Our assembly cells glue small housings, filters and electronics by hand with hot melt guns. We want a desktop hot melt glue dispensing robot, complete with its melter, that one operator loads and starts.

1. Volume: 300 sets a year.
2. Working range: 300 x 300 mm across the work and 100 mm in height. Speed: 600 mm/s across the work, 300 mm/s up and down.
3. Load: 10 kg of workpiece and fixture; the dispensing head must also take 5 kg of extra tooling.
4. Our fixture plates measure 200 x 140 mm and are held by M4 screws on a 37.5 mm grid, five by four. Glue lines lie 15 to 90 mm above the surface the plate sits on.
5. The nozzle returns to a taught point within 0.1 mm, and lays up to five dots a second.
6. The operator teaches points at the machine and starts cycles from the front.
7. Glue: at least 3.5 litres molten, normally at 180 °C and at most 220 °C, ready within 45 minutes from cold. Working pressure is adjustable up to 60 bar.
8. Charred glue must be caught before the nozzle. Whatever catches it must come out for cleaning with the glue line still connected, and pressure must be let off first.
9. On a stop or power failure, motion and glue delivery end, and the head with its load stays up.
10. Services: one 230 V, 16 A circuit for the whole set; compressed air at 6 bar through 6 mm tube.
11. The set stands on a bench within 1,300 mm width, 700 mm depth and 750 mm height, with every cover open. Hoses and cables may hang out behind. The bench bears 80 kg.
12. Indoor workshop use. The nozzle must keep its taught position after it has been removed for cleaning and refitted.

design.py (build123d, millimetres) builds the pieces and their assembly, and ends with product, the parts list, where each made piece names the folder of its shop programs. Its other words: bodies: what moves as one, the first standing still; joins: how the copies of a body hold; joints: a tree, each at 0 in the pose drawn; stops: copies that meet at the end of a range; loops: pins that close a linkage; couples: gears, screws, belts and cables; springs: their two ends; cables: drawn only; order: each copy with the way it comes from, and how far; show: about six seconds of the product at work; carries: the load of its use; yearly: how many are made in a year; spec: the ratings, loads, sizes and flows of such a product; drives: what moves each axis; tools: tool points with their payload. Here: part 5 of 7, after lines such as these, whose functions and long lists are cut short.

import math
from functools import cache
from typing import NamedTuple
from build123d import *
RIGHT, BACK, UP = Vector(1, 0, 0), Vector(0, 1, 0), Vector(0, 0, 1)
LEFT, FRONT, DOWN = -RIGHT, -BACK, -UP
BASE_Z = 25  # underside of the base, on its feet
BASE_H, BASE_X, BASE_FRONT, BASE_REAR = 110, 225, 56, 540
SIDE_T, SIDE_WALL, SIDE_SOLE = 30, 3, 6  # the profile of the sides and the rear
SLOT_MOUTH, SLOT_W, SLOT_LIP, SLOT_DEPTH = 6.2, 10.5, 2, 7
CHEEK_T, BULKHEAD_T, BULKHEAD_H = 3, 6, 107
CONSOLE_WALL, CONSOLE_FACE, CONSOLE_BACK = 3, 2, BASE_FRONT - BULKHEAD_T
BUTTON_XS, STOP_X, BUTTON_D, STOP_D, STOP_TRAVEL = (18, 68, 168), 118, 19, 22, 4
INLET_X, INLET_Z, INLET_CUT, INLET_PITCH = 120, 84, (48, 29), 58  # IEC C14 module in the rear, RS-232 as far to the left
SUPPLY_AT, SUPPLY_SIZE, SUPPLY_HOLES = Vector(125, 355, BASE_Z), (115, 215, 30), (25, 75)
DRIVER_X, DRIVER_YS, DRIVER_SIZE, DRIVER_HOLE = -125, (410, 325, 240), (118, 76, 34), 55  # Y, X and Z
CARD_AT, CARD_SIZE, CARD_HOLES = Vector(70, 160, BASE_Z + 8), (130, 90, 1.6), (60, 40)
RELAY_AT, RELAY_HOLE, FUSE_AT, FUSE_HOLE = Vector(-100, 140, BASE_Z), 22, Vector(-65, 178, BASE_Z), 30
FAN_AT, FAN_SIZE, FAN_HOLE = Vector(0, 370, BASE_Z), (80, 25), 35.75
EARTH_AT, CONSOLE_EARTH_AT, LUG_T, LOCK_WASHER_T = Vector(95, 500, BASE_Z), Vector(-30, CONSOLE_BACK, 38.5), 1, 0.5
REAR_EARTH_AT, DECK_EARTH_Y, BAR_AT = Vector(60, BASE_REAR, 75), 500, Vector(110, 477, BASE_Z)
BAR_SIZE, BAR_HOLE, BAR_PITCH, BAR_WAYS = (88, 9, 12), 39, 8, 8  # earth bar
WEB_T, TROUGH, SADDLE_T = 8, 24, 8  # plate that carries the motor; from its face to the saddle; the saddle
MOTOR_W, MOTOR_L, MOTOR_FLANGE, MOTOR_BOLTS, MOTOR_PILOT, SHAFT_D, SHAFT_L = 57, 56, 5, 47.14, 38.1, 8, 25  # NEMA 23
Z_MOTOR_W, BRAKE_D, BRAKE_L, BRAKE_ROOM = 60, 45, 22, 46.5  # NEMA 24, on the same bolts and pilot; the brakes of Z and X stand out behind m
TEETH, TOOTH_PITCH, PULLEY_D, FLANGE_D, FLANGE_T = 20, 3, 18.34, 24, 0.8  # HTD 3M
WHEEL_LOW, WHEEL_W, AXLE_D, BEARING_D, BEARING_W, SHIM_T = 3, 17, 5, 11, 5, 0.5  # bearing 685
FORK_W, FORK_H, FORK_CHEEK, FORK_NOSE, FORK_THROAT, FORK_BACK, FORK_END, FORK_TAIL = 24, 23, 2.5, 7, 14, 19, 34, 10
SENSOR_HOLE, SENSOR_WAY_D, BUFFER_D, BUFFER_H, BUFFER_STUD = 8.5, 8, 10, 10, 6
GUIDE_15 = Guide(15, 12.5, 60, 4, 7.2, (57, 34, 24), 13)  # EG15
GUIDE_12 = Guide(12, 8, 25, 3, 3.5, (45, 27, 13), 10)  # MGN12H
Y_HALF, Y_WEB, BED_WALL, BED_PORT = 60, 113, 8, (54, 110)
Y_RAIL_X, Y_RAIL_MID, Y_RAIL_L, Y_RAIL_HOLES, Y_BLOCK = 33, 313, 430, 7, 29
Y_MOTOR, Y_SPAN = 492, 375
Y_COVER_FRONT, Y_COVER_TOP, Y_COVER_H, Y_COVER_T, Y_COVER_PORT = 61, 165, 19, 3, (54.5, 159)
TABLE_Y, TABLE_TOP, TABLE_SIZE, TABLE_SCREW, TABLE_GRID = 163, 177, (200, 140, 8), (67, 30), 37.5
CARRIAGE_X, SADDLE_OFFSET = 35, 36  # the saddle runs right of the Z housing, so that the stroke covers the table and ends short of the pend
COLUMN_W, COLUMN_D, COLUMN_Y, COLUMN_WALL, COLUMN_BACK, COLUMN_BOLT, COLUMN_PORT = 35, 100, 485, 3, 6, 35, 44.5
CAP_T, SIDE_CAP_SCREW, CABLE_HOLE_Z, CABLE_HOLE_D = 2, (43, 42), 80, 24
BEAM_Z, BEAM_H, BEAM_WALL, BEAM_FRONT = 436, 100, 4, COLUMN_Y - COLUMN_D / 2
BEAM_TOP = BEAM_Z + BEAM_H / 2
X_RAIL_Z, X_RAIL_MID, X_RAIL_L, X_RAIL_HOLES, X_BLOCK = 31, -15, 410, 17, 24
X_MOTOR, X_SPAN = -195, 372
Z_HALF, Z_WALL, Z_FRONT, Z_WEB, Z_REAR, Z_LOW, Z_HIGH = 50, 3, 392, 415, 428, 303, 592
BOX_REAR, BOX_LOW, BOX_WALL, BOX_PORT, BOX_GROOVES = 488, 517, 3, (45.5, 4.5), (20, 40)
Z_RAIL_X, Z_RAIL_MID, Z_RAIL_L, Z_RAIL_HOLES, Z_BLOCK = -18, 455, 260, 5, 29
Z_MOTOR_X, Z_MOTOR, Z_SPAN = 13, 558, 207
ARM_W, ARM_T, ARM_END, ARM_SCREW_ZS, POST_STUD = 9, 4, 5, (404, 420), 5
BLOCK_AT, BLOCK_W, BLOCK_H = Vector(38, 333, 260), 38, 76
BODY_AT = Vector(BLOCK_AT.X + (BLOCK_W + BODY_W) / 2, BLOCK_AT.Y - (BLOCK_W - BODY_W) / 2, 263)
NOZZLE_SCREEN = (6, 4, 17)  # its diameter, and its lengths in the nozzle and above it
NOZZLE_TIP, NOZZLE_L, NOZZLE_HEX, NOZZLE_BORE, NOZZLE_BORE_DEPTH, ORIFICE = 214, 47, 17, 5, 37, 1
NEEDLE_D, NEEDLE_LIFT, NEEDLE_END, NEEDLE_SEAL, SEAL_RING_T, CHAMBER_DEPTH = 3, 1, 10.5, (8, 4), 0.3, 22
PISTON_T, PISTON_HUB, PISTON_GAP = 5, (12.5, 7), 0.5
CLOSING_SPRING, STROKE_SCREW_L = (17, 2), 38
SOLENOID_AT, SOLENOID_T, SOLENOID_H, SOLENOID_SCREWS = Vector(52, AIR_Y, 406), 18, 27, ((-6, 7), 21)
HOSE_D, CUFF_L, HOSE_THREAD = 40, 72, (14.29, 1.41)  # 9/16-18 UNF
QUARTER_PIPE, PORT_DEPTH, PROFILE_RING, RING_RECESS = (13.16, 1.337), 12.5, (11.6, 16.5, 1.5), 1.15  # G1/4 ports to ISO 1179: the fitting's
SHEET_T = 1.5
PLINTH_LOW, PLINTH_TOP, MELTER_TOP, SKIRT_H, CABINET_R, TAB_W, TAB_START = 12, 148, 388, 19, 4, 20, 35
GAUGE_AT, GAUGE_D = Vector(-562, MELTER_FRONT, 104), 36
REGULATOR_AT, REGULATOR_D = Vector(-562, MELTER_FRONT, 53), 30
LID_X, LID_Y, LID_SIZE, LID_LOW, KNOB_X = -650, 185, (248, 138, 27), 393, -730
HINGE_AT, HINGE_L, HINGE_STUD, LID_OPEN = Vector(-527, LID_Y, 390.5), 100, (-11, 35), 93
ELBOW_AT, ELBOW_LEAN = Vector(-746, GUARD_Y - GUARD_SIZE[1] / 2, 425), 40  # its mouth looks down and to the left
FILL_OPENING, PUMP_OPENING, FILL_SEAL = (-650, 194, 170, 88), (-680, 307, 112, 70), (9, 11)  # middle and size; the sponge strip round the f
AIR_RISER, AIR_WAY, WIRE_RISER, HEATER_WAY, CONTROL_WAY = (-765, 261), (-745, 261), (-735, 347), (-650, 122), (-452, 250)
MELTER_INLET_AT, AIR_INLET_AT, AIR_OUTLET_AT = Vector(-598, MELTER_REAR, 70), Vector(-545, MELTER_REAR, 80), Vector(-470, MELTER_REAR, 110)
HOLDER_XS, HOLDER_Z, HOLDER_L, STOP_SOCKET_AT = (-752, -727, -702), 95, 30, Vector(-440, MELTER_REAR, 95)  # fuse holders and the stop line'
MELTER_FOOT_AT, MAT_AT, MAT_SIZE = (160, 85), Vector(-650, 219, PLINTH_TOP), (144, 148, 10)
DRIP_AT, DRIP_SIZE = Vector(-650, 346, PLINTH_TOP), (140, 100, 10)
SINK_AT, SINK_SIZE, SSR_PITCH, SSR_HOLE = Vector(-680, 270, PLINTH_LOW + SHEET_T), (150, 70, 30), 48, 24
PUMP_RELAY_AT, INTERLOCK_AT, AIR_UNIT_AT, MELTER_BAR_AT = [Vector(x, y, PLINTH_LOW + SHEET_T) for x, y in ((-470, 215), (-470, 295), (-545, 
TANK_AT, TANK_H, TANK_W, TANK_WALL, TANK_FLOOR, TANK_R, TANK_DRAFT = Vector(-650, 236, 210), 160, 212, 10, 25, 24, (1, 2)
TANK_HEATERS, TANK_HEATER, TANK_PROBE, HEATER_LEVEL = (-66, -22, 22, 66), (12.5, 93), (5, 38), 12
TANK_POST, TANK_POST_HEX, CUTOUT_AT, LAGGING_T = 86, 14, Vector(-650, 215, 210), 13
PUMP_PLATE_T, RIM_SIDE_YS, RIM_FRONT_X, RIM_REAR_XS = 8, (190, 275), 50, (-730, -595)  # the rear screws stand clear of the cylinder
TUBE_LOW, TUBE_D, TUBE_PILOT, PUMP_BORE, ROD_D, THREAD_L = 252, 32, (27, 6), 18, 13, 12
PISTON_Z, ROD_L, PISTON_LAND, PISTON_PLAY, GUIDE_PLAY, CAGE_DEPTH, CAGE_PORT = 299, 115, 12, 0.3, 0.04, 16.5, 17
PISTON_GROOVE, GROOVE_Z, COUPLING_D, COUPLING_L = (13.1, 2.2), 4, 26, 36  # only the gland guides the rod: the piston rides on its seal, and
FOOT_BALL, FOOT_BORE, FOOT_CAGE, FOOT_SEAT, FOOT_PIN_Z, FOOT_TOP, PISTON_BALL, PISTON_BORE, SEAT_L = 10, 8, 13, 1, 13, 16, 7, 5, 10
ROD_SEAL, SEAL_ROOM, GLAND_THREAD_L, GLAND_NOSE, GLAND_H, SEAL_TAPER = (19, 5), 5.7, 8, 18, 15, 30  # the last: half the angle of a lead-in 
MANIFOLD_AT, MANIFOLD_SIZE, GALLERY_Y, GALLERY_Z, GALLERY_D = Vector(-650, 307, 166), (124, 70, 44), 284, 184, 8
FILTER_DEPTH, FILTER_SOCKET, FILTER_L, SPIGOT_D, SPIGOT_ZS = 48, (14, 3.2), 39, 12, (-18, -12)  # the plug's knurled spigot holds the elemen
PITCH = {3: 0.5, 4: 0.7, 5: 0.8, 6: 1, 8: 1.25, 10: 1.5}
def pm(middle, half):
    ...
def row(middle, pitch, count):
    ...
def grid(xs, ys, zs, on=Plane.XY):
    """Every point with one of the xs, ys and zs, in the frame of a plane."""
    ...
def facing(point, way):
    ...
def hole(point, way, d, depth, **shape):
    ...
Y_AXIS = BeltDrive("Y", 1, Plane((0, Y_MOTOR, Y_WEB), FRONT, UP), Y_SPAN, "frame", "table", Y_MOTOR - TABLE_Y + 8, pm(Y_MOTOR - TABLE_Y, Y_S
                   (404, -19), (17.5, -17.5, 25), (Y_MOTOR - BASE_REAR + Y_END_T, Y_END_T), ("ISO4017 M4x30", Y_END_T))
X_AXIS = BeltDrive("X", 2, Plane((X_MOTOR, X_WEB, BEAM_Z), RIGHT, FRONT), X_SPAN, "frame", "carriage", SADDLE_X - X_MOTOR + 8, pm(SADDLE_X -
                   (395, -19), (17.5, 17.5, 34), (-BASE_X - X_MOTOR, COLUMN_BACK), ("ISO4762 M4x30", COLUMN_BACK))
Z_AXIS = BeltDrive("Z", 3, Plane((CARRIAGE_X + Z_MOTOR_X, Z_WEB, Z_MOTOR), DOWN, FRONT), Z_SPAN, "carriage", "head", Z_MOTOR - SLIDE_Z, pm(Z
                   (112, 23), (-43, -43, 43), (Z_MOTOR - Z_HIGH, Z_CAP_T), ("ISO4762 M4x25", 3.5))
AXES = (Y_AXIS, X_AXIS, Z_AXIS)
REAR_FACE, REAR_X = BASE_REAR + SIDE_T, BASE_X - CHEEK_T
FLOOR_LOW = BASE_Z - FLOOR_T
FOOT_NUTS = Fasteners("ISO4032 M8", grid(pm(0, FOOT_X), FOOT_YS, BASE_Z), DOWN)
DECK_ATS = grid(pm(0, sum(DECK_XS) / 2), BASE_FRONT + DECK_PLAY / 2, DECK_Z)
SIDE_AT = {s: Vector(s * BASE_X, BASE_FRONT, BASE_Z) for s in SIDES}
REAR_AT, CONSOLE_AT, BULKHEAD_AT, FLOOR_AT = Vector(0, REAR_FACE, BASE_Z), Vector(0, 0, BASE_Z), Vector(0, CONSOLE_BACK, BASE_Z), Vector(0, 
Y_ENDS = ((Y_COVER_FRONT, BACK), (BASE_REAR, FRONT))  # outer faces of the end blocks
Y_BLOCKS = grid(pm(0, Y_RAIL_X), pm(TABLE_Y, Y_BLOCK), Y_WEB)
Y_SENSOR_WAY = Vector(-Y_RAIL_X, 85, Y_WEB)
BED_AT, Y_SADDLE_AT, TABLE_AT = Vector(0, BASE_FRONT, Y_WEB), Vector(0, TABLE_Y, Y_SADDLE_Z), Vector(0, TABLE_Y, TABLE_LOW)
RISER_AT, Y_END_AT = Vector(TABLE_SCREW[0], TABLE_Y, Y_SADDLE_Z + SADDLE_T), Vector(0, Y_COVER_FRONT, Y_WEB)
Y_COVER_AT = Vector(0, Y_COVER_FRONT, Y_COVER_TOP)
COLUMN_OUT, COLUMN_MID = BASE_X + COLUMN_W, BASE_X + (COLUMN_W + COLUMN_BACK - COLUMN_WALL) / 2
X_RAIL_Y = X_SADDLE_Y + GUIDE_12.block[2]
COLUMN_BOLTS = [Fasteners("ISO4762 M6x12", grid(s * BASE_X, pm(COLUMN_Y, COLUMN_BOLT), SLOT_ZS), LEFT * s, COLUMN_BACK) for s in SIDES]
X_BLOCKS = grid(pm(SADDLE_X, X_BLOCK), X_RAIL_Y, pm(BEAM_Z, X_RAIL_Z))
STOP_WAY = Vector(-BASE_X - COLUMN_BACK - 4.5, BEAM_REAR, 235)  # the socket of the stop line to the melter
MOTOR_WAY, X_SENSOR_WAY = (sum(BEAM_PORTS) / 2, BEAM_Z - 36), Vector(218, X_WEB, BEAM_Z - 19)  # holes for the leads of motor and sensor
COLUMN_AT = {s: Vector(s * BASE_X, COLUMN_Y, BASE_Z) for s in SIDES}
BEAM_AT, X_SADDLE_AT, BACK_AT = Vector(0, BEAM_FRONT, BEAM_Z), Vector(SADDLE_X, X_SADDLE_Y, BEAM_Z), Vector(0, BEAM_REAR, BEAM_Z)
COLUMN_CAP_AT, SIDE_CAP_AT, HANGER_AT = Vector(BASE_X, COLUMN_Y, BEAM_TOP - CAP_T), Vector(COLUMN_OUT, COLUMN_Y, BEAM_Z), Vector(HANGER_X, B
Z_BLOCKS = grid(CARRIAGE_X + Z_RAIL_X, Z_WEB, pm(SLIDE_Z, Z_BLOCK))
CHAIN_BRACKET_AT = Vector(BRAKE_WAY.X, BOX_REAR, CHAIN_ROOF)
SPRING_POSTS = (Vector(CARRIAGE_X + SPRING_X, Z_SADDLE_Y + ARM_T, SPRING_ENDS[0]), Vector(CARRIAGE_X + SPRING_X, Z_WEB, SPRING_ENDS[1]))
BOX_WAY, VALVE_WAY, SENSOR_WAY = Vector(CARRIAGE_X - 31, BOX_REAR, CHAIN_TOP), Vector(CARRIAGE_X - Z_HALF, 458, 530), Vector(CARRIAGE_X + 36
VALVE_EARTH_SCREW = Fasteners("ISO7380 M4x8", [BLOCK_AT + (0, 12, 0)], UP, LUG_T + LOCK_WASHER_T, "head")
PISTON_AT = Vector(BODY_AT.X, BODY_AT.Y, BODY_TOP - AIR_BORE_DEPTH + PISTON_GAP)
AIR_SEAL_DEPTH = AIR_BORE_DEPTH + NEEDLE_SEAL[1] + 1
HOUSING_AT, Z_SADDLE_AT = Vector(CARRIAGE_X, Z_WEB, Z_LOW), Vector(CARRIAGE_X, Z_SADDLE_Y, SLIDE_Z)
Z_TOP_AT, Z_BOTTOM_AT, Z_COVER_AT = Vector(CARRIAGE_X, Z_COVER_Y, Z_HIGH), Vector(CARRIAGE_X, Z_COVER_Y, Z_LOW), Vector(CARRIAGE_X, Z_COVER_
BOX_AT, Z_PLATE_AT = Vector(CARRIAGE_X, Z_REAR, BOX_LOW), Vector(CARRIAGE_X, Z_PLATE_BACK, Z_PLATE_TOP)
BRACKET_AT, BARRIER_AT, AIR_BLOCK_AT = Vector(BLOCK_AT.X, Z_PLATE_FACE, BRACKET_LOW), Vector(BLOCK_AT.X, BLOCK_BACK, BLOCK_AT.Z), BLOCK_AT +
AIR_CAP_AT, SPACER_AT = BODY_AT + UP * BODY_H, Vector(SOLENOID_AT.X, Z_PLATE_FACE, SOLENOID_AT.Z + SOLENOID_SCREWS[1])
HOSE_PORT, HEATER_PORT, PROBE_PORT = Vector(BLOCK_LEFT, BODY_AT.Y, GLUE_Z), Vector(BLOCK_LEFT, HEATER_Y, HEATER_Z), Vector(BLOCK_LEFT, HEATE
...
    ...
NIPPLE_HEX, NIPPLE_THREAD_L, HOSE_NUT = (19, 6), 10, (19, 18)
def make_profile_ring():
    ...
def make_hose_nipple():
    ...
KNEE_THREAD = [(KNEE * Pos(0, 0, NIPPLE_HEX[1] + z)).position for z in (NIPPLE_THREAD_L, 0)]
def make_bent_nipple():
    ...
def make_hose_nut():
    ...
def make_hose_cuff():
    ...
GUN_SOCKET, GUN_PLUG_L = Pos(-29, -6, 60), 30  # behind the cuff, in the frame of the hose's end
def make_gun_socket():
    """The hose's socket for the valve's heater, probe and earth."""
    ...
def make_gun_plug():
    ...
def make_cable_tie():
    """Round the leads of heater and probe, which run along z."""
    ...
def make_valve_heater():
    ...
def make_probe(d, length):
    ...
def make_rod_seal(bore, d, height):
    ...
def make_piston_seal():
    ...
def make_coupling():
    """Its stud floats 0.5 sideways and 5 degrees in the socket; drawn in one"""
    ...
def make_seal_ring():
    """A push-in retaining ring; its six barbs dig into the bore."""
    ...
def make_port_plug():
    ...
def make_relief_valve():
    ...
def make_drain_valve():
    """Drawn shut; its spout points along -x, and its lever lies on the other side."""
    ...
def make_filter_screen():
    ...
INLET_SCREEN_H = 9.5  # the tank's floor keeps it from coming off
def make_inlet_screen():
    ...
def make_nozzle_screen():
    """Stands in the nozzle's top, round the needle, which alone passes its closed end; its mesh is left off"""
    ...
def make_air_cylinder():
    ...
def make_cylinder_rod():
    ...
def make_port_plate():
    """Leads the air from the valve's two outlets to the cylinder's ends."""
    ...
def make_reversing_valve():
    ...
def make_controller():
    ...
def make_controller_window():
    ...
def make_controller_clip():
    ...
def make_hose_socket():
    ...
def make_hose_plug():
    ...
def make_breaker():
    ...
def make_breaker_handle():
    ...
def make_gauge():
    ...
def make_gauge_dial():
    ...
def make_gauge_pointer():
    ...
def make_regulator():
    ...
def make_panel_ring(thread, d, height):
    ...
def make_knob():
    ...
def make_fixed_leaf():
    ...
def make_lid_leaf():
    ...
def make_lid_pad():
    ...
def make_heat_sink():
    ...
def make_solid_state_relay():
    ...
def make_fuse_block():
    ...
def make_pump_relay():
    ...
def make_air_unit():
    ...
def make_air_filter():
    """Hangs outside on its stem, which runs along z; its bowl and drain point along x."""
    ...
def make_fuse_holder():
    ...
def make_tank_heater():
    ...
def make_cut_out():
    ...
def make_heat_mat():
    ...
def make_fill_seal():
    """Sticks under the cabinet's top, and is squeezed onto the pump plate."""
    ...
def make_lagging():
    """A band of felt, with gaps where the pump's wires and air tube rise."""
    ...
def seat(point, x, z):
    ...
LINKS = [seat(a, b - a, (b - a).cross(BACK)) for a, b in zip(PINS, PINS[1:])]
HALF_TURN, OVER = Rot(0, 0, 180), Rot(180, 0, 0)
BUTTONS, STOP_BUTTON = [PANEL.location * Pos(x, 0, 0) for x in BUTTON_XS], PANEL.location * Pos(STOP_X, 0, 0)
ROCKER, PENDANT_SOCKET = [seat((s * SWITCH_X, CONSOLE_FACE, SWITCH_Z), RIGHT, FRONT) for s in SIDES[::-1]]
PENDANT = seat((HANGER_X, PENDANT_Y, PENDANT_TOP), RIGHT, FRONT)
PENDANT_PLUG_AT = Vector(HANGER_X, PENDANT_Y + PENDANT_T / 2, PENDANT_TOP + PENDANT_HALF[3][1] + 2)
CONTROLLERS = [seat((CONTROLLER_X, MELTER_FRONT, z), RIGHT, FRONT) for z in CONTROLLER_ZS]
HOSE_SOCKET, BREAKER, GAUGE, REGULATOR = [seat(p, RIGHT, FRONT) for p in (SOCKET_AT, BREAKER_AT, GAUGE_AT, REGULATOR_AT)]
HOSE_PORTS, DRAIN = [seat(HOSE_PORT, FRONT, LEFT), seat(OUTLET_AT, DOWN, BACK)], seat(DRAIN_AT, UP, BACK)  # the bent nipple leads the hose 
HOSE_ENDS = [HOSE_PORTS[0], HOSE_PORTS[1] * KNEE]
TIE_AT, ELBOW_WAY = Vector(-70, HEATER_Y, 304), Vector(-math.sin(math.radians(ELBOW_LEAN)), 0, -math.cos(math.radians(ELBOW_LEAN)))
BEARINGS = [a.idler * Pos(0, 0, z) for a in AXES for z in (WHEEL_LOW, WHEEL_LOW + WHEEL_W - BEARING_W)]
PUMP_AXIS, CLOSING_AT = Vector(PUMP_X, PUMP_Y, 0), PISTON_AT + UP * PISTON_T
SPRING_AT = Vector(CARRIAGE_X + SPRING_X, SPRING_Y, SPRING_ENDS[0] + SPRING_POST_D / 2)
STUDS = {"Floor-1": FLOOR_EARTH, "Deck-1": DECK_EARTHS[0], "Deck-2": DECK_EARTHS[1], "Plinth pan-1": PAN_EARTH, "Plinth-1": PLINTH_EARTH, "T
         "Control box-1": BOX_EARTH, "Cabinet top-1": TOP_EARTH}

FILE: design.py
LUGS = {"Heater block-1": seat(VALVE_EARTH_SCREW.points[0], LEFT, DOWN), "Tank-1": seat(TANK_EARTH_SCREW.points[0], FRONT, DOWN), "Console-1": seat(CONSOLE_EARTH_AT, RIGHT, BACK),
        "Base rear-1": seat(REAR_EARTH_AT, RIGHT, FRONT), **{sheet: stud.lug for sheet, stud in STUDS.items()}}
WASHERS = [*LUGS.values(), *[facing(p, -f.way) for f in BONDING for p in f.moved(-SHEET_T)]]
NEEDLE_SEALS = [Pos(BODY_AT + UP * (CHAMBER_DEPTH - NEEDLE_SEAL[1])), Pos(AIR_CAP_AT + DOWN * (AIR_SEAL_DEPTH - NEEDLE_SEAL[1])) * OVER]  # lips toward glue and air
GROMMETS = {"Column grommet": (16, CAP_T), "Side grommet": (CABLE_HOLE_D, SIDE_T + COLUMN_BACK), "Beam grommet": (16, COLUMN_BACK), "Box grommet": (18, BOX_WALL), "Rear grommet": (10, SIDE_WALL),
            "Web grommet": (SENSOR_WAY_D, WEB_T), "Heater grommet": (20, SHEET_T), "Control grommet": (30, SHEET_T), "Riser grommet": (10, SHEET_T)}  # hole and wall

if __name__ == "__main__":
    rear_cap, cheek, deck, fork, wheel, clamp, clamp_plate, flag = make_rear_cap(), make_cheek(), make_deck(), make_idler_fork(), make_idler_wheel(), make_belt_clamp(), make_clamp_plate(), make_home_flag()
    end_block, end_plate, riser, side_cap, guard_half, guard_panel = make_y_end_block(), make_y_end_plate(), make_table_riser(), make_side_cap(), make_guard_half(), make_guard_panel()
    post, stay, stator, rotor, pulley, inner_ring, outer_ring, shim = make_tank_post(), make_cylinder_stay(), make_stepper_stator(), make_stepper_rotor(), make_pulley(), make_inner_ring(), make_outer_ring(), make_shim()
    y_rail, x_rail, block_15, block_12 = make_rail(GUIDE_15, Y_RAIL_L, Y_RAIL_HOLES), make_rail(GUIDE_12, X_RAIL_L, X_RAIL_HOLES), make_guide_block(GUIDE_15), make_guide_block(GUIDE_12)
    sleeve, lock_washer, grommet = make_shim(WHEEL_W - 2 * BEARING_W), make_lock_washer(), {name: make_grommet(*size) for name, size in GROMMETS.items()}
    sensor, buffer, spring_post, inner_link, outer_link, end_link = make_home_sensor(), make_buffer(), make_spring_post(), make_inner_link(), make_outer_link(), make_outer_link(True)
    slot_nut, foot, melter_foot, button, button_cap, button_nut = make_slot_nut(), make_foot(40, FLOOR_LOW, 8, 12), make_foot(24, PLINTH_LOW, 6, 9), make_push_button(), make_button_cap(), make_nut(BUTTON_D, 22, 3)
    socket, plug, driver, lug, key, bend = make_dsub_socket(), make_pendant_plug(), make_stepper_driver(), make_earth_lug(), make_pendant_key(), make_solenoid_elbow()
    seal_ring, hose_nut, cuff, needle_seal, port_plug, union_nut = make_seal_ring(), make_hose_nut(), make_hose_cuff(), make_rod_seal(NEEDLE_D, *NEEDLE_SEAL), make_port_plug(), make_nut(12, 17, 4)
    controller, controller_window, clip, pad, relay, heater = make_controller(), make_controller_window(), make_controller_clip(), make_lid_pad(), make_solid_state_relay(), make_tank_heater()
    connector, bar, holder, profile_ring, plug_in_relay, brake = make_valve_connector(), make_earth_bar(), make_fuse_holder(), make_profile_ring(), make_pump_relay(), make_motor_brake()
    assembly = Compound(children=[
        Pos(BED_AT) * make_y_bed(),  # Y bed-1
        Pos(SIDE_AT[-1]) * make_left_side(),  # Left side-1
        Pos(SIDE_AT[1]) * make_right_side(),  # Right side-1
        Pos(REAR_AT) * make_base_rear(),  # Base rear-1
        *[Pos(x, BASE_REAR, BASE_Z) * rear_cap for x in (-BASE_X, REAR_X)],  # Rear cap
        Pos(CONSOLE_AT) * make_console(),  # Console-1
        *[Pos(x, 0, BASE_Z) * cheek for x in (-BASE_X - CHEEK_T, BASE_X)],  # Cheek
        Pos(BULKHEAD_AT) * make_bulkhead(),  # Bulkhead-1
        *[Pos(p) * deck for p in DECK_ATS],  # Deck
        Pos(FLOOR_AT) * make_floor(),  # Floor-1
        Pos(CARD_AT) * make_motion_card(),  # Motion card-1
        *[a.idler * fork for a in AXES],  # Idler fork
        *[a.idler * Pos(0, 0, WHEEL_LOW) * wheel for a in AXES],  # Idler wheel
        *[a.clamp * clamp for a in AXES],  # Belt clamp
        *[a.clamp * clamp_plate for a in AXES],  # Clamp plate
        *[a.flag * flag for a in AXES],  # Home flag
        *[seat((0, y, Y_WEB), way.cross(UP), UP) * end_block for y, way in Y_ENDS],  # Y end block
        *[seat((0, y, Y_COVER_TOP), way.cross(UP), UP) * end_plate for y, way in Y_ENDS],  # Y end plate
        Pos(Y_COVER_AT) * make_y_cover(),  # Y cover-1
        Pos(Y_SADDLE_AT) * make_y_saddle(),  # Y saddle-1
        *[Pos(x, TABLE_Y, RISER_AT.Z) * riser for x in pm(0, RISER_AT.X)],  # Table riser
        Pos(TABLE_AT) * make_table(),  # Table-1
        Pos(COLUMN_AT[-1]) * make_left_column(),  # Left column-1
        Pos(COLUMN_AT[1]) * make_right_column(),  # Right column-1
        Pos(COLUMN_CAP_AT) * make_column_cap(),  # Column cap-1
        Pos(-BASE_X, COLUMN_Y, COLUMN_CAP_AT.Z) * HALF_TURN * make_cable_cap(),  # Cable cap-1
        *[Pos(x, COLUMN_Y, BEAM_Z) * side_cap for x in (-COLUMN_OUT - CAP_T, COLUMN_OUT)],  # Side cap
        Pos(BEAM_AT) * make_beam(),  # Beam-1
        Pos(BEAM_AT) * make_x_cover(),  # X cover-1
        Pos(BACK_AT) * make_beam_back(),  # Beam back-1
        Pos(X_SADDLE_AT) * make_x_saddle(),  # X saddle-1
        Pos(HANGER_AT) * make_hanger(),  # Hanger-1
        Pos(CHAIN_BRACKET_AT) * make_chain_bracket(),  # Chain bracket-1
        Pos(HOUSING_AT) * make_z_housing(),  # Z housing-1
        Pos(Z_TOP_AT) * make_z_top_cap(),  # Z top cap-1
        Pos(Z_BOTTOM_AT) * make_z_bottom_cap(),  # Z bottom cap-1
        Pos(Z_COVER_AT) * make_z_cover(),  # Z cover-1
        Pos(BOX_AT) * make_motor_box(),  # Motor box-1
        Pos(BOX_AT) * make_motor_box_floor(),  # Motor box floor-1
        Pos(Z_SADDLE_AT) * make_z_saddle(),  # Z saddle-1
        Pos(Z_PLATE_AT) * make_z_plate(),  # Z plate-1
        Pos(SPRING_POSTS[0]) * make_spring_arm(),  # Spring arm-1
        Pos(SPRING_AT) * make_z_spring(),  # Z spring-1
        Pos(BRACKET_AT) * make_valve_bracket(),  # Valve bracket-1
        Pos(BARRIER_AT) * make_heat_barrier(),  # Heat barrier-1
        Pos(BLOCK_AT) * make_heater_block(),  # Heater block-1
        Pos(AIR_BLOCK_AT) * make_air_block(),  # Air block-1
        Pos(BODY_AT) * make_valve_body(),  # Valve body-1
        Pos(AIR_CAP_AT) * make_air_cap(),  # Air cap-1
        Pos(BODY_AT) * make_seat_plate(),  # Seat plate-1
        Pos(SPACER_AT) * make_solenoid_spacer(),  # Solenoid spacer-1
        Pos(BODY_AT.X, BODY_AT.Y, NOZZLE_TIP) * make_nozzle(),  # Nozzle-1
        Pos(BODY_AT.X, BODY_AT.Y, VALVE_SEAT_Z) * make_valve_seat(),  # Valve seat-1
        Pos(BODY_AT.X, BODY_AT.Y, NOZZLE_TIP + NOZZLE_L - NOZZLE_SCREEN[1]) * make_nozzle_screen(),  # Nozzle screen-1
        Pos(BODY_AT.X, BODY_AT.Y, NEEDLE_Z) * make_needle(),  # Needle-1
        Pos(PISTON_AT) * make_needle_piston(),  # Needle piston-1
        Pos(PISTON_AT + UP * (NEEDLE_END + NEEDLE_LIFT)) * make_stroke_screw(),  # Stroke screw-1
        Pos(CLOSING_AT) * make_closing_spring(),  # Closing spring-1
        Pos(PLINTH_AT) * make_plinth(),  # Plinth-1
        Pos(PAN_AT) * make_plinth_pan(),  # Plinth pan-1
        Pos(CABINET_AT) * make_tank_cabinet(),  # Tank cabinet-1
        Pos(REAR_PANEL_AT) * make_rear_panel(),  # Rear panel-1
        Pos(DRIP_AT) * OVER * make_drip_tray(),  # Drip tray-1
        Pos(TOP_AT) * make_cabinet_top(),  # Cabinet top-1
        Pos(CONTROL_BOX_AT) * make_control_box(),  # Control box-1
        Pos(BOX_CAP_AT) * make_control_cap(),  # Control cap-1
        Pos(LID_AT) * make_lid(),  # Lid-1

        *[Pos(GUARD_AT) * Rot(0, 0, a) * guard_half for a in (0, 180)],  # Guard half
        *[Pos(GUARD_AT) * Rot(0, 0, a) * Pos(GUARD_PANEL_AT - GUARD_AT) * guard_panel for a in (0, 180)],  # Guard panel
        Pos(TANK_AT) * make_tank(),  # Tank-1
        *[Pos(p) * post for p in POST_SCREWS.points],  # Tank post
        Pos(MANIFOLD_AT) * make_manifold(),  # Manifold-1
        seat(FILTER_AT, RIGHT, BACK) * make_filter_plug(),  # Filter plug-1
        Pos(PUMP_PLATE_AT) * make_pump_plate(),  # Pump plate-1
        Pos(HEAD_AT) * make_pump_head(),  # Pump head-1
        Pos(PUMP_AXIS + UP * TUBE_LOW) * make_pump_tube(),  # Pump tube-1
        Pos(PUMP_AXIS + UP * TUBE_LOW) * make_foot_valve(),  # Foot valve-1
        Pos(PUMP_AXIS + UP * PISTON_Z) * make_pump_rod(),  # Pump rod-1
        Pos(PUMP_AXIS + UP * PISTON_Z) * make_piston_seat(),  # Piston seat-1
        Pos(PUMP_TOP) * make_gland(),  # Gland-1
        Pos(CROSSOVER_AT) * make_crossover(),  # Crossover-1
        *[Pos(p + DOWN * STAY_H) * stay for p in CYLINDER_BOLTS.points],  # Cylinder stay
        *[a.motor * stator for a in (Y_AXIS, X_AXIS)],  # Stepper stator
        *[a.motor * rotor for a in (Y_AXIS, X_AXIS)],  # Stepper rotor
        Z_AXIS.motor * make_stepper_stator(Z_MOTOR_W),  # Z stepper stator-1
        Z_AXIS.motor * make_stepper_rotor(),  # Z stepper rotor-1
        Z_AXIS.motor * make_motor_brake(True),  # Z brake-1
        *[a.motor * brake for a in (Y_AXIS, X_AXIS)],  # Motor brake
        *[a.motor * pulley for a in AXES],  # Pulley
        Y_AXIS.plane.location * make_belt(Y_SPAN),  # Y belt-1
        X_AXIS.plane.location * make_belt(X_SPAN),  # X belt-1
        Z_AXIS.plane.location * make_belt(Z_SPAN),  # Z belt-1
        *[place * inner_ring for place in BEARINGS],  # Inner ring
        *[place * outer_ring for place in BEARINGS],  # Outer ring
        *[a.idler * Pos(0, 0, z) * shim for a in AXES for z in (FORK_CHEEK, WHEEL_LOW + WHEEL_W)],  # Shim
        *[place * Pos(0, 0, BEARING_W) * sleeve for place in BEARINGS[::2]],  # Bearing spacer
        *[seat((x, Y_RAIL_MID, Y_WEB), BACK, UP) * y_rail for x in pm(0, Y_RAIL_X)],  # Y rail
        *[seat(p, BACK, UP) * block_15 for p in Y_BLOCKS],  # Y block
        *[seat((X_RAIL_MID, X_RAIL_Y, z), RIGHT, FRONT) * x_rail for z in pm(BEAM_Z, X_RAIL_Z)],  # X rail
        *[seat(p, RIGHT, FRONT) * block_12 for p in X_BLOCKS],  # X block
        seat((CARRIAGE_X + Z_RAIL_X, Z_WEB, Z_RAIL_MID), UP, FRONT) * make_rail(GUIDE_15, Z_RAIL_L, Z_RAIL_HOLES),  # Z rail-1
        *[seat(p, UP, FRONT) * block_15 for p in Z_BLOCKS],  # Z block
        *[a.sensor * sensor for a in AXES],  # Home sensor
        *[place * buffer for a in AXES for place in a.buffers],  # Buffer
        Y_AXIS.post * make_buffer_spacer(Y_AXIS.spacer),  # Y buffer spacer-1
        X_AXIS.post * make_buffer_spacer(X_AXIS.spacer),  # X buffer spacer-1
        Z_AXIS.post * make_buffer_spacer(Z_AXIS.spacer),  # Z buffer spacer-1
        *[facing(p, way) * spring_post for p, way in zip(SPRING_POSTS, (BACK, FRONT))],  # Spring post
        *[place * end_link for place in (LINKS[0], LINKS[-1])],  # End link
        *[place * inner_link for place in LINKS[1::2]],  # Inner link
        *[place * outer_link for place in LINKS[2:-1:2]],  # Outer link
        *[seat(p, BACK, -f.way) * slot_nut for f in COLUMN_BOLTS for p in f.points],  # Slot nut
        *[Pos(p.X, p.Y, 0) * foot for p in FOOT_NUTS.points],  # Foot
        Pos(-COLUMN_MID, COLUMN_Y, BEAM_TOP) * grommet["Column grommet"],  # Column grommet-1
        facing((SIDE_T - BASE_X, COLUMN_Y, CABLE_HOLE_Z), RIGHT) * grommet["Side grommet"],  # Side grommet-1
        facing((-BASE_X, *MOTOR_WAY), RIGHT) * grommet["Beam grommet"],  # Beam grommet-1
        facing(BOX_WAY, BACK) * grommet["Box grommet"],  # Box grommet-1
        facing((-INLET_X, BASE_REAR, INLET_Z), FRONT) * grommet["Rear grommet"],  # Rear grommet-1
        *[facing(p, a.out) * grommet["Web grommet"] for p, a in zip((Y_SENSOR_WAY, X_SENSOR_WAY, SENSOR_WAY), AXES)],  # Web grommet
        facing(VALVE_WAY, LEFT) * connector,  # Valve connector-1
        *[facing(p, BACK) * connector for p in (STOP_WAY, STOP_SOCKET_AT)],  # Stop connector
        facing(STOP_SOCKET_AT + FRONT * SHEET_T, FRONT) * make_nut(6, 8, 2),  # Connector nut-1
        *[place * button for place in BUTTONS],  # Push button
        *[place * button_cap for place in BUTTONS],  # Button cap
        *[place * Pos(0, 0, -CONSOLE_WALL) * OVER * button_nut for place in BUTTONS],  # Button nut
        STOP_BUTTON * make_stop_switch(),  # Stop switch-1
        STOP_BUTTON * make_stop_mushroom(),  # Stop mushroom-1
        STOP_BUTTON * Pos(0, 0, -CONSOLE_WALL) * OVER * make_nut(STOP_D, 27, 4),  # Stop nut-1
        ROCKER * make_rocker_housing(),  # Rocker housing-1
        ROCKER * make_rocker(),  # Rocker-1
        *[place * socket for place in (PENDANT_SOCKET, seat((-INLET_X, REAR_FACE, INLET_Z), RIGHT, BACK))],  # D-sub socket
        *[place * plug for place in (PENDANT_SOCKET, seat(PENDANT_PLUG_AT, RIGHT, DOWN))],  # Pendant plug
        seat((INLET_X, REAR_FACE, INLET_Z), RIGHT, BACK) * make_mains_inlet(),  # Mains inlet-1
        seat(MELTER_INLET_AT, UP, BACK) * make_melter_inlet(),  # Melter inlet-1
        Pos(SUPPLY_AT) * make_power_supply(),  # Power supply-1
        *[Pos(DRIVER_X, y, BASE_Z) * driver for y in DRIVER_YS],  # Stepper driver
        Pos(RELAY_AT) * make_stop_relay(),  # Stop relay-1
        Pos(FAN_AT) * make_fan(),  # Fan-1
        *[Pos(p) * bar for p in (BAR_AT, MELTER_BAR_AT)],  # Earth bar
        *[place * lock_washer for place in WASHERS],  # Lock washer
        *[place * Pos(0, 0, LOCK_WASHER_T) * lug for place in LUGS.values()],  # Earth lug
        PENDANT * make_pendant_case(),  # Pendant case-1
        PENDANT * make_pendant_screen(),  # Pendant screen-1
        PENDANT * make_pendant_loop(),  # Pendant loop-1
        *[PENDANT * Pos(*p) * key for p in KEYS["Dark key"]],  # Dark key
        *[PENDANT * Pos(*p) * key for p in KEYS["White key"]],  # White key
        *[PENDANT * Pos(*p) * key for p in KEYS["Blue key"]],  # Blue key
        *[PENDANT * Pos(*p) * key for p in KEYS["Red key"]],  # Red key
        Pos(SOLENOID_AT) * make_solenoid_body(),  # Solenoid body-1
        Pos(SOLENOID_AT) * make_solenoid_coil(),  # Solenoid coil-1
        Pos(SOLENOID_AT) * make_solenoid_cap(),  # Solenoid cap-1
        Pos(SOLENOID_AT + (-55, 0, SOLENOID_H)) * bend,  # Plug elbow-1
        Pos(SOLENOID_AT + (-2, 0, SOLENOID_H)) * bend,  # Exhaust elbow-1
        Pos(AIR_PORT) * make_air_fitting(),  # Air fitting-1
        HOSE_ENDS[0] * make_hose_nipple(),  # Hose nipple-1
        HOSE_PORTS[1] * make_bent_nipple(),  # Bent nipple-1
        *[place * Pos(0, 0, RING_RECESS - PROFILE_RING[2]) * profile_ring for place in (*HOSE_PORTS, DRAIN)],  # Profile ring
        *[place * hose_nut for place in HOSE_ENDS],  # Hose nut
        *[place * cuff for place in HOSE_ENDS],  # Hose cuff
        HOSE_ENDS[0] * GUN_SOCKET * make_gun_socket(),  # Gun socket-1
        HOSE_ENDS[0] * GUN_SOCKET * make_gun_plug(),  # Gun plug-1
        seat(TIE_AT, FRONT, LEFT) * make_cable_tie(),  # Cable tie-1
        seat(HEATER_PORT, FRONT, LEFT) * make_valve_heater(),  # Valve heater-1
        facing(PROBE_PORT, LEFT) * make_probe(4, 31),  # Valve probe-1
        *[place * needle_seal for place in NEEDLE_SEALS],  # Needle seal
        *[place * OVER * seal_ring for place in NEEDLE_SEALS],  # Seal ring
        *[place * controller for place in CONTROLLERS],  # Controller
        *[place * controller_window for place in CONTROLLERS],  # Controller window
        *[place * clip for place in CONTROLLERS],  # Controller clip
        HOSE_SOCKET * make_hose_socket(),  # Hose socket-1
        HOSE_SOCKET * make_hose_plug(),  # Hose plug-1
        BREAKER * make_breaker(),  # Breaker-1
        BREAKER * make_breaker_handle(),  # Breaker handle-1
        GAUGE * make_gauge(),  # Gauge-1
        GAUGE * make_gauge_dial(),  # Gauge dial-1
        GAUGE * make_gauge_pointer(),  # Gauge pointer-1
        GAUGE * Pos(0, 0, -SHEET_T) * OVER * make_panel_ring(GAUGE_D, 44, 6),  # Gauge ring-1
        REGULATOR * make_regulator(),  # Regulator-1
        REGULATOR * make_panel_ring(REGULATOR_D, 40, 7),  # Regulator ring-1
        seat(AIR_OUTLET_AT, RIGHT, BACK) * make_bulkhead_union(),  # Bulkhead union-1
        seat(AIR_INLET_AT, DOWN, BACK) * make_air_filter(),  # Air filter-1
        *[seat(p, RIGHT, BACK) * holder for p in HOLDERS],  # Fuse holder
        *[seat(p + FRONT * SHEET_T, RIGHT, FRONT) * union_nut for p in (AIR_INLET_AT, AIR_OUTLET_AT, *HOLDERS)],  # Union nut
        seat(ELBOW_AT, ELBOW_WAY, FRONT) * make_bulkhead_elbow(),  # Bulkhead elbow-1
        seat(ELBOW_AT + BACK * SHEET_T, RIGHT, BACK) * make_nut(10, 14, 4),  # Elbow nut-1
        Pos(KNOB_SCREW.points[0]) * make_knob(),  # Knob-1
        Pos(HINGE_AT) * make_fixed_leaf(),  # Fixed leaf-1
        Pos(HINGE_AT) * make_lid_leaf(),  # Lid leaf-1
        *[Pos(p) * OVER * pad for p in grid(KNOB_X - 20, pm(LID_Y, LID_SIZE[1] / 2 - 1), MELTER_TOP)],  # Lid pad
        *[Pos(p.X, p.Y, 0) * melter_foot for p in MELTER_FOOT_NUTS.points],  # Melter foot
        Pos(*HEATER_WAY, PLINTH_TOP) * grommet["Heater grommet"],  # Heater grommet-1
        Pos(*CONTROL_WAY, PLINTH_TOP) * grommet["Control grommet"],  # Control grommet-1
        *[Pos(p) * grommet["Riser grommet"] for p in ((*AIR_WAY, PLINTH_TOP), (*WIRE_RISER, PLINTH_TOP), (*AIR_RISER, MELTER_TOP), (*WIRE_RISER, MELTER_TOP))],  # Riser grommet
        Pos(SINK_AT) * make_heat_sink(),  # Heat sink-1
        *[Pos(x, SINK_AT.Y, SINK_AT.Z + SINK_SIZE[2]) * relay for x in row(SINK_AT.X, SSR_PITCH, 3)],  # Solid state relay
        Pos(FUSE_AT) * make_fuse_block(),  # Fuse block-1
        Pos(PUMP_RELAY_AT) * plug_in_relay,  # Pump relay-1
        Pos(INTERLOCK_AT) * plug_in_relay,  # Interlock relay-1
        Pos(AIR_UNIT_AT) * make_air_unit(),  # Air unit-1
        *[facing(p, FRONT) * heater for p in HEATER_MOUTHS],  # Tank heater
        facing(PROBE_MOUTH, FRONT) * make_probe(*TANK_PROBE),  # Tank probe-1
        facing(CUTOUT_AT, DOWN) * make_cut_out(),  # Cut-out-1
        Pos(TANK_AT) * make_lagging(),  # Lagging-1
        Pos(MAT_AT) * make_heat_mat(),  # Heat mat-1
        Pos(*FILL_OPENING[:2], CAP_INSIDE) * make_fill_seal(),  # Fill seal-1
        Pos(CYLINDER_AT) * make_air_cylinder(),  # Air cylinder-1
        Pos(CYLINDER_AT) * make_cylinder_rod(),  # Cylinder rod-1
        Pos(REVERSER_AT) * make_port_plate(),  # Port plate-1
        Pos(REVERSER_AT) * make_reversing_valve(),  # Reversing valve-1
        Pos(PUMP_AXIS + UP * (TUBE_LOW + FOOT_SEAT + math.sqrt(FOOT_BALL ** 2 - FOOT_BORE ** 2) / 2)) * make_ball(FOOT_BALL),  # Foot ball-1
        Pos(PUMP_AXIS + UP * (PISTON_Z + SEAT_L + math.sqrt(PISTON_BALL ** 2 - PISTON_BORE ** 2) / 2)) * make_ball(PISTON_BALL),  # Piston ball-1
        Pos(PUMP_TOP + DOWN * (GLAND_NOSE + ROD_SEAL[1])) * make_rod_seal(ROD_D, *ROD_SEAL),  # Rod seal-1
        Pos(PUMP_AXIS + UP * (PISTON_Z + GROOVE_Z + 0.2)) * make_piston_seal(),  # Piston seal-1
        Pos(PUMP_AXIS + UP * (PISTON_Z + ROD_L)) * make_coupling(),  # Coupling-1
        Pos(PUMP_AXIS + UP * (TUBE_LOW - 6 - INLET_SCREEN_H)) * make_inlet_screen(),  # Inlet screen-1
        facing(FILTER_AT + BACK * SPIGOT_ZS[1], FRONT) * make_filter_screen(),  # Filter screen-1
        seat(RELIEF_AT, FRONT, LEFT) * make_relief_valve(),  # Relief valve-1
        DRAIN * make_drain_valve(),  # Drain valve-1
        *[facing(p, way) * port_plug for p, way in ((GALLERY_PLUG_AT, RIGHT), (HEAD_PLUG_AT, RIGHT), (BLEED_PLUG_AT, LEFT))],  # Port plug
        *[place * standard("CLINCH M3") for place in places("CLINCH M3")],  # Clinch nut M3
        *[place * standard("CLINCH M4") for place in places("CLINCH M4")],  # Clinch nut M4
        *[place * standard("ISO10642 M3x8") for place in places("ISO10642 M3x8")],  # Sunk screw M3x8
        *[place * standard("ISO10642 M5x20") for place in places("ISO10642 M5x20")],  # Sunk screw M5x20
        *[place * standard("ISO2338 2x18") for place in places("ISO2338 2x18")],  # Dowel 2x18
        *[place * standard("ISO2338 3x8") for place in places("ISO2338 3x8")],  # Dowel 3x8
        *[place * standard("ISO2338 3x16") for place in places("ISO2338 3x16")],  # Dowel 3x16
        *[place * standard("ISO2338 4x10") for place in places("ISO2338 4x10")],  # Dowel 4x10
        *[place * standard("ISO2338 4x12") for place in places("ISO2338 4x12")],  # Dowel 4x12
        *[place * standard("ISO2338 5x22") for place in places("ISO2338 5x22")],  # Dowel 5x22
        *[place * standard("ISO2338 5x35") for place in places("ISO2338 5x35")],  # Dowel 5x35
        *[place * standard("ISO4017 M4x30") for place in places("ISO4017 M4x30")],  # Hex bolt M4x30
        *[place * standard("ISO4026 M4x5") for place in places("ISO4026 M4x5")],  # Set screw M4x5
        *[place * standard("ISO4026 M5x6") for place in places("ISO4026 M5x6")],  # Set screw M5x6
        *[place * standard("ISO4026 M5x10") for place in places("ISO4026 M5x10")],  # Set screw M5x10
        *[place * standard("ISO4032 M3") for place in places("ISO4032 M3")],  # Nut M3
        *[place * standard("ISO4032 M4") for place in places("ISO4032 M4")],  # Nut M4
        *[place * standard("ISO4032 M6") for place in places("ISO4032 M6")],  # Nut M6
        *[place * standard("ISO4032 M8") for place in places("ISO4032 M8")],  # Nut M8
        *[place * standard("ISO4762 M3x8") for place in places("ISO4762 M3x8")],  # Cap screw M3x8
        *[place * standard("ISO4762 M3x10") for place in places("ISO4762 M3x10")],  # Cap screw M3x10
        *[place * standard("ISO4762 M3x12") for place in places("ISO4762 M3x12")],  # Cap screw M3x12
        *[place * standard("ISO4762 M3x20") for place in places("ISO4762 M3x20")],  # Cap screw M3x20
        *[place * standard("ISO4762 M3x35") for place in places("ISO4762 M3x35")],  # Cap screw M3x35
        *[place * standard("ISO4762 M3x45") for place in places("ISO4762 M3x45")],  # Cap screw M3x45
        *[place * standard("ISO4762 M4x8") for place in places("ISO4762 M4x8")],  # Cap screw M4x8
        *[place * standard("ISO4762 M4x12") for place in places("ISO4762 M4x12")],  # Cap screw M4x12
        *[place * standard("ISO4762 M4x14") for place in places("ISO4762 M4x14")],  # Cap screw M4x14
        *[place * standard("ISO4762 M4x16") for place in places("ISO4762 M4x16")],  # Cap screw M4x16
        *[place * standard("ISO4762 M4x25") for place in places("ISO4762 M4x25")],  # Cap screw M4x25
        *[place * standard("ISO4762 M4x30") for place in places("ISO4762 M4x30")],  # Cap screw M4x30
        *[place * standard("ISO4762 M4x35") for place in places("ISO4762 M4x35")],  # Cap screw M4x35
        *[place * standard("ISO4762 M5x12") for place in places("ISO4762 M5x12")],  # Cap screw M5x12
        *[place * standard("ISO4762 M5x16") for place in places("ISO4762 M5x16")],  # Cap screw M5x16
        *[place * standard("ISO4762 M5x20") for place in places("ISO4762 M5x20")],  # Cap screw M5x20
        *[place * standard("ISO4762 M5x35") for place in places("ISO4762 M5x35")],  # Cap screw M5x35
        *[place * standard("ISO4762 M6x12") for place in places("ISO4762 M6x12")],  # Cap screw M6x12
        *[place * standard("ISO4762 M6x20") for place in places("ISO4762 M6x20")],  # Cap screw M6x20
        *[place * standard("ISO4762 M6x55") for place in places("ISO4762 M6x55")],  # Cap screw M6x55
        *[place * standard("ISO4762 M6x100") for place in places("ISO4762 M6x100")],  # Cap screw M6x100
        *[place * standard("ISO7380 M3x6") for place in places("ISO7380 M3x6")],  # Button screw M3x6
        *[place * standard("ISO7380 M3x8") for place in places("ISO7380 M3x8")],  # Button screw M3x8
        *[place * standard("ISO7380 M3x10") for place in places("ISO7380 M3x10")],  # Button screw M3x10
        *[place * standard("ISO7380 M3x25") for place in places("ISO7380 M3x25")],  # Button screw M3x25
        *[place * standard("ISO7380 M4x6") for place in places("ISO7380 M4x6")],  # Button screw M4x6
        *[place * standard("ISO7380 M4x8") for place in places("ISO7380 M4x8")],  # Button screw M4x8
        *[place * standard("ISO7380 M4x10") for place in places("ISO7380 M4x10")],  # Button screw M4x10
        *[place * standard("ISO7380 M5x10") for place in places("ISO7380 M5x10")],  # Button screw M5x10
        *[place * standard("JACKPOST M3x5") for place in places("JACKPOST M3x5")],  # Jack post M3x5
        *[place * standard("ORING 4x1.5") for place in places("ORING 4x1.5")],  # O ring 4x1.5
        *[place * standard("ORING 5x1.5") for place in places("ORING 5x1.5")],  # O ring 5x1.5
        *[place * standard("ORING 7x1.5") for place in places("ORING 7x1.5")],  # O ring 7x1.5
        *[place * standard("ORING 9x1.5") for place in places("ORING 9x1.5")],  # O ring 9x1.5
        *[place * standard("ORING 10x1.5") for place in places("ORING 10x1.5")],  # O ring 10x1.5
        *[place * standard("ORING 10x2") for place in places("ORING 10x2")],  # O ring 10x2
        *[place * standard("ORING 12x1.5") for place in places("ORING 12x1.5")],  # O ring 12x1.5
        *[place * standard("ORING 16x2") for place in places("ORING 16x2")],  # O ring 16x2
        *[place * standard("ORING 17x1.5") for place in places("ORING 17x1.5")],  # O ring 17x1.5
        *[place * standard("ORING 21x2") for place in places("ORING 21x2")],  # O ring 21x2
        *[place * standard("STANDOFF M3x12") for place in places("STANDOFF M3x12")],  # Standoff M3x12
        *[place * standard("STUD M4x10") for place in places("STUD M4x10")],  # Clinch stud M4x10
    ])


# ================================================================ the list of pieces
def xyz(point):
    return [round(v, 3) for v in Vector(point)]


def male(d, pitch, start, end):
    return [{"male": True, "d": d, "pitch": pitch, "from": [0, 0, start], "to": [0, 0, end]}]


def bore_thread(d, pitch, start, end):
    return [{**male(d, pitch, start, end)[0], "male": False}]


def female(*patterns):
    return [{"male": False, "d": h.d, "pitch": h.pitch, "from": xyz(p), "to": xyz(p + h.way * h.depth)} for h in patterns if h.pitch for p in h.at]


def made(names, material, finish, threads=None):
    return {n: {"folder": n.lower().replace(" ", "_"), "material": material, "finish": finish, **({"threads": threads} if threads else {})} for n in names.split(", ")}


def bought(name, material, finish, grams, threads=None, **more):
    return {"bought": name, "material": material, "finish": finish, "grams": grams, **({"threads": threads} if threads else {}), **more}

PROFILE, PLATE, SHEET, STEEL_SHEET, STAINLESS, BRASS, STEEL = "aluminium 6063-T6", "aluminium 6061-T6", "aluminium 5052-H32", "steel DC01", "stainless steel 303", "brass C360", "free-cutting steel 11SMnPb30"
SILVER, BLACK, ORANGE, ZINC, PLASTIC, RUBBER = "aluminium", "black paint", "#f28c1e paint", "zinc steel", "black plastic", "black rubber"
MADE = {
    **made("Y bed, Left side, Right side, Base rear, Console, Y cover, Left column, Right column, Beam, X cover, Z housing, Z cover, Motor box", PROFILE, SILVER),
    **made("Rear cap, Cheek, Bulkhead, Deck, Clamp plate, Column cap, Cable cap, Side cap, Beam back, Motor box floor", SHEET, SILVER),
    **made("Idler fork, Belt clamp, Y end block, Y saddle, Table riser, Table, X saddle, Z top cap, Z bottom cap, Z saddle, Z plate, Valve bracket, "
           "Heater block, Valve body, Solenoid spacer", PLATE, SILVER),
    **made("Y end plate", SHEET, "dark grey paint"),
    **made("Floor, Spring arm", "mild steel S235", ZINC),
    **made("Home flag, Hanger, Chain bracket, Drip tray", STEEL_SHEET, ZINC),
    **made("Plinth, Plinth pan, Tank cabinet, Rear panel, Cabinet top, Guard half, Guard panel", STEEL_SHEET, BLACK),
    **made("Control box, Control cap, Lid", STEEL_SHEET, ORANGE),
    **made("Motion card", "FR4", "green plastic"),
    **made("Z spring", "spring steel", "steel"),
    **made("Closing spring", "stainless spring steel 301", "steel"),
    **made("Heat barrier", "PPS-GF40", "brown plastic"),
    **made("Air block", "PPS-GF40", PLASTIC),
    **made("Air cap", PLATE, BLACK, female(*AIR_CAP_HOLES)),  # the paint is a dyed anodic coat
    **made("Seat plate", BRASS, "brass", female(*SEAT_PLATE_HOLES)),
    **made("Nozzle", BRASS, "brass", male(*FINE_10, NOZZLE_L, NOZZLE_L - 6)),
    **made("Valve seat", "stainless steel 420", "steel"),
    **made("Needle", "stainless steel 420", "steel", male(NEEDLE_D, PITCH[3], NEEDLE_L, NEEDLE_L - NEEDLE_END - PISTON_GAP)),
    **made("Needle piston", BRASS, "brass", female(*PISTON_HOLES)),
    **made("Stroke screw", STAINLESS, "steel", male(8, PITCH[8], 0, STROKE_SCREW_L - 2.5)),
    **made("Tank", "aluminium A356", "dark grey paint", female(*TANK_HOLES)),  # the paint is a baked coat of PTFE
    **made("Tank post", STAINLESS, "steel", male(8, PITCH[8], POST_H + 12, POST_H + 2.5) + female(*TANK_POST_HOLES)),
    **made("Manifold", PLATE, SILVER, female(*MANIFOLD_HOLES)),
    **made("Filter plug", BRASS, "brass", male(*FILTER_THREAD, SPIGOT_ZS[1], -2.5)),
    **made("Pump plate", PLATE, SILVER, female(*PUMP_PLATE_HOLES)),
    **made("Pump head", PLATE, SILVER, female(*HEAD_HOLES)),
    **made("Pump tube", STAINLESS, "steel", male(*TUBE_THREAD, TUBE_NECK + THREAD_L, TUBE_NECK + 2.5) + female(*TUBE_HOLES)),
    **made("Foot valve", STAINLESS, "steel", male(*FOOT_THREAD, 10, 2.5)),
    **made("Pump rod", "stainless steel 420", "steel", male(10, PITCH[10], ROD_L + THREAD_L, ROD_L + 2.5) + female(*ROD_HOLES)),
    **made("Piston seat", STAINLESS, "steel", male(*FINE_10, SEAT_L, 2)),
    **made("Gland", BRASS, "brass", male(*GLAND_THREAD, -GLAND_THREAD_L, -2.5)),
    **made("Crossover", STAINLESS, "steel", male(*CROSSOVER_THREAD, CROSSOVER_L, CROSSOVER_L - 10)),
    **made("Cylinder stay", STAINLESS, "steel", male(6, PITCH[6], -PUMP_PLATE_T, -2) + female(*STAY_HOLES)),
}
STEPPER, CHAIN, PENDANT_UNIT = "stepper motor NEMA 23, 56 long, 2.8 A, 1.2 N m, with power-off brake 2 N m, 24 V 10 W, on one lead", "cable chain 16 x 20, pitch 25, R40", "teach pendant 5 V 1.5 W with LCD and RS-232"
Z_STEPPER = "stepper motor NEMA 24, 56 long, 2.8 A, 1.65 N m, with power-off brake 2 N m, 24 V 10 W"
SOLENOID, HOSE, BUTTON = "3/2 solenoid valve 24 V 2.5 W with throttled exhaust", "heated hose DN6, 2 m, 230 V 200 W with Pt100 and thermal fuse", "push button 19 mm, 24 V 1 A"
STOP, SWITCH, CONTROLLER = "emergency stop button 22 mm, 2 NC, 24 V 3 A", "lit rocker switch, 2 poles, 250 V 16 A", "temperature controller 48 x 48, 230 V 3 W, Pt100 input, SSR output, ready contact"
CYLINDER, HINGE, DIAL = "valve-mounted air cylinder, bore 50, stroke 50, FKM seals, two reed switches, port plate and 5/2 valve 230 V 4 W", "continuous hinge 100 long, with two M4 studs", "pressure gauge 40 mm, 0 to 10 bar"
BREAKER_UNIT, REGULATOR_UNIT, UNION, ELBOW = "circuit breaker, 2 poles, 230 V 16 A", "air regulator, 0.5 to 5 bar, with locking knob", "push-in bulkhead union 6 mm", "push-in bulkhead elbow 6 mm"
GUIDES = {"Y": f"linear guide EG15 x {Y_RAIL_L}", "X": f"linear guide MGN12H x {X_RAIL_L}", "Z": f"linear guide EG15 x {Z_RAIL_L}"}
STUD_THREAD = male(*QUARTER_PIPE, -2, -NIPPLE_THREAD_L)
BOUGHT = {
    "Stepper stator": bought(STEPPER, "mild steel S235", BLACK, 540),
    "Stepper rotor": bought(STEPPER, "mild steel S235", "steel", 168),
    "Motor brake": bought(STEPPER, "mild steel S235", BLACK, 220),
    "Z stepper stator": bought(Z_STEPPER, "mild steel S235", BLACK, 620),
    "Z stepper rotor": bought(Z_STEPPER, "mild steel S235", "steel", 180),
    "Z brake": bought(Z_STEPPER, "mild steel S235", BLACK, 220),
    "Idler wheel": bought("toothed idler HTD 3M, 20 teeth, 15 wide, for two bearings 685", PLATE, SILVER, 7),
    "Pulley": bought("timing pulley HTD 3M, 20 teeth, 15 wide, bore 8", PLATE, SILVER, 14, female(hole((0, SHAFT_D / 2, WEB_T - 1), BACK, 4, 5, pitch=PITCH[4]))),
    **{f"{a.name} belt": bought(f"open timing belt HTD 3M-15 x {2 * a.span + TEETH * TOOTH_PITCH}, steel cord", "TPU", RUBBER, round(0.08 * a.span)) for a in AXES},
    "Inner ring": {"bought": "BEARING 685"},
    "Outer ring": {"bought": "BEARING 685"},
    "Shim": bought("shim washer 5 x 7 x 0.5", "spring steel", "steel", 0.07),
    "Bearing spacer": bought("spacer sleeve 5 x 7 x 7", STEEL, "steel", 0.9),
    "Y rail": bought(GUIDES["Y"], "bearing steel 100Cr6", "steel", 540),
    "X rail": bought(GUIDES["X"], "bearing steel 100Cr6", "steel", 265),
    "Z rail": bought(GUIDES["Z"], "bearing steel 100Cr6", "steel", 325),
    **{f"{n} block": bought(GUIDES[n], "bearing steel 100Cr6", "steel", grams, female(block_holes(g))) for n, g, grams in (("Y", GUIDE_15, 150), ("X", GUIDE_12, 54), ("Z", GUIDE_15, 150))},
    "Home sensor": bought("slotted optical sensor 24 V 0.4 W, NPN", "PC", PLASTIC, 4),
    "Buffer": bought("polyurethane buffer 10 x 10, 95 Shore A, with M4 stud", "TPU", RUBBER, 2, male(4, PITCH[4], 0, -BUFFER_STUD)),
    **{f"{a.name} buffer spacer": bought(f"hexagon spacer M4 x {a.spacer}", STEEL, ZINC, round(0.42 * a.spacer), male(4, PITCH[4], 0, -BUFFER_STUD) + bore_thread(4, PITCH[4], a.spacer, a.spacer - BUFFER_STUD - 2)) for a in AXES},
    "Spring post": bought("spring post 4 x 16 with M4 stud", STEEL, ZINC, 3, male(4, PITCH[4], 0, -POST_STUD)),
    **{n: bought(CHAIN, "PA6-GF30", PLASTIC, 6) for n in ("End link", "Inner link", "Outer link")},
    "Slot nut": bought("T-slot nut M6 with spring ball", STEEL, ZINC, 6, bore_thread(6, PITCH[6], -0.5, 0.4 - SLOT_DEPTH)),
    "Foot": bought("rubber machine foot 40 x 21 with M8 stud", "rubber", RUBBER, 55, male(8, PITCH[8], FLOOR_LOW, FLOOR_LOW + 12)),
    "Melter foot": bought("rubber foot 24 x 12 with M6 stud", "rubber", RUBBER, 12, male(6, PITCH[6], PLINTH_LOW, PLINTH_LOW + 9)),
    **{n: {"bought": f"cable grommet, hole {d}, wall {wall}", "material": "silicone", "finish": RUBBER} for n, (d, wall) in GROMMETS.items()},
    **{n: bought("panel connector M6x0.75, 2 poles, 24 V 1 A", "PA6", "grey plastic", 0.6, male(6, 0.75, 0, -8)) for n in ("Valve connector", "Stop connector")},
    "Connector nut": bought("panel nut M6x0.75", BRASS, "chrome", 0.5, bore_thread(6, 0.75, 0, 2)),
    "Push button": bought(BUTTON, STAINLESS, "chrome", 22, male(BUTTON_D, 1, 0, -12)),
    "Button cap": bought(BUTTON, "PC", PLASTIC, 1),
    "Button nut": bought(BUTTON, BRASS, "chrome", 3, bore_thread(BUTTON_D, 1, 0, 3)),
    "Stop switch": bought(STOP, "PA6", "#f0b428 plastic", 30, male(STOP_D, 1, 0, -12)),
    "Stop mushroom": bought(STOP, "PA6", "#d21e28 plastic", 10),
    "Stop nut": bought(STOP, "PA6", PLASTIC, 2, bore_thread(STOP_D, 1, 0, 4)),
    "Rocker housing": bought(SWITCH, "PA6", PLASTIC, 11),
    "Rocker": bought(SWITCH, "PC", "#c81e1e plastic", 3),
    "D-sub socket": bought("D-sub socket DE-9", STEEL_SHEET, ZINC, 7),
    "Pendant plug": bought("moulded D-sub plug DE-9", "PVC", "#f0a028 plastic", 22),
    "Mains inlet": bought("IEC C14 inlet with filter and 4 A fuse, 250 V 6 A", "PA6", PLASTIC, 70),
    "Melter inlet": bought("IEC C20 inlet, 250 V 16 A", "PA6", PLASTIC, 22),
    "Power supply": bought("switching power supply 230 V to 24 V 14.6 A 350 W", SHEET, SILVER, 760, female(SUPPLY_THREADS)),
    "Stepper driver": bought("microstep driver 24 V 4.2 A peak", PLATE, BLACK, 280),
    "Stop relay": bought("power relay, coil 24 V 1.9 W, 2 NO 25 A", "PC", "grey plastic", 90),
    "Fan": bought("fan 80 x 25, 24 V 2 W", "PBT-GF30", PLASTIC, 80),
    "Lock washer": bought("toothed lock washer M4, DIN 6798", "spring steel", ZINC, 0.14),
    "Earth lug": bought("ring terminal M4 for the earth wire", "copper", "steel", 2),
    "Earth bar": bought(f"earth bar with {BAR_WAYS} terminals for 2.5 mm2", BRASS, "brass", 70, female(BAR_THREADS)),
    "Pendant case": bought(PENDANT_UNIT, "ABS", "#23232b plastic", 340),
    "Pendant screen": bought(PENDANT_UNIT, "acrylic", "#1c2020 plastic", 5),
    "Pendant loop": bought(PENDANT_UNIT, "ABS", "#d2691e plastic", 14),
    **{n: bought(PENDANT_UNIT, "ABS", f"{colour} plastic", 0.2) for n, colour in zip(KEYS, ("#46383c", "white", "#50aadc", "#c83c3c"))},
    "Solenoid body": bought(SOLENOID, PLATE, SILVER, 55),
    "Solenoid coil": bought(SOLENOID, "PA6", PLASTIC, 65),
    "Solenoid cap": bought(SOLENOID, "PA6", PLASTIC, 4),
    "Plug elbow": bought(SOLENOID, BRASS, "chrome", 15),
    "Exhaust elbow": bought(SOLENOID, "PA6", PLASTIC, 6),
    "Air fitting": bought("all-metal push-in fitting M5 for 6 mm tube, with FKM ring, for 150 C", BRASS, "blackened steel", 3, male(5, PITCH[5], 0, -10)),
    "Hose nipple": bought("hose nipple, stud G1/4 ISO 1179 to 9/16-18 UNF", STEEL, "chrome", 32, STUD_THREAD + male(*HOSE_THREAD, NIPPLE_HEX[1], NIPPLE_HEX[1] + NIPPLE_THREAD_L)),
    "Bent nipple": bought("long 45 degree hose nipple, adjustable stud G1/4 ISO 1179 to 9/16-18 UNF", STEEL, "chrome", 85,
                          STUD_THREAD + [{**male(*HOSE_THREAD, 0, 0)[0], "from": xyz(KNEE_THREAD[0]), "to": xyz(KNEE_THREAD[1])}]),
    "Profile ring": bought("profile sealing ring for G1/4 studs, DIN 3869, FKM", "rubber FKM", RUBBER, 0.3),
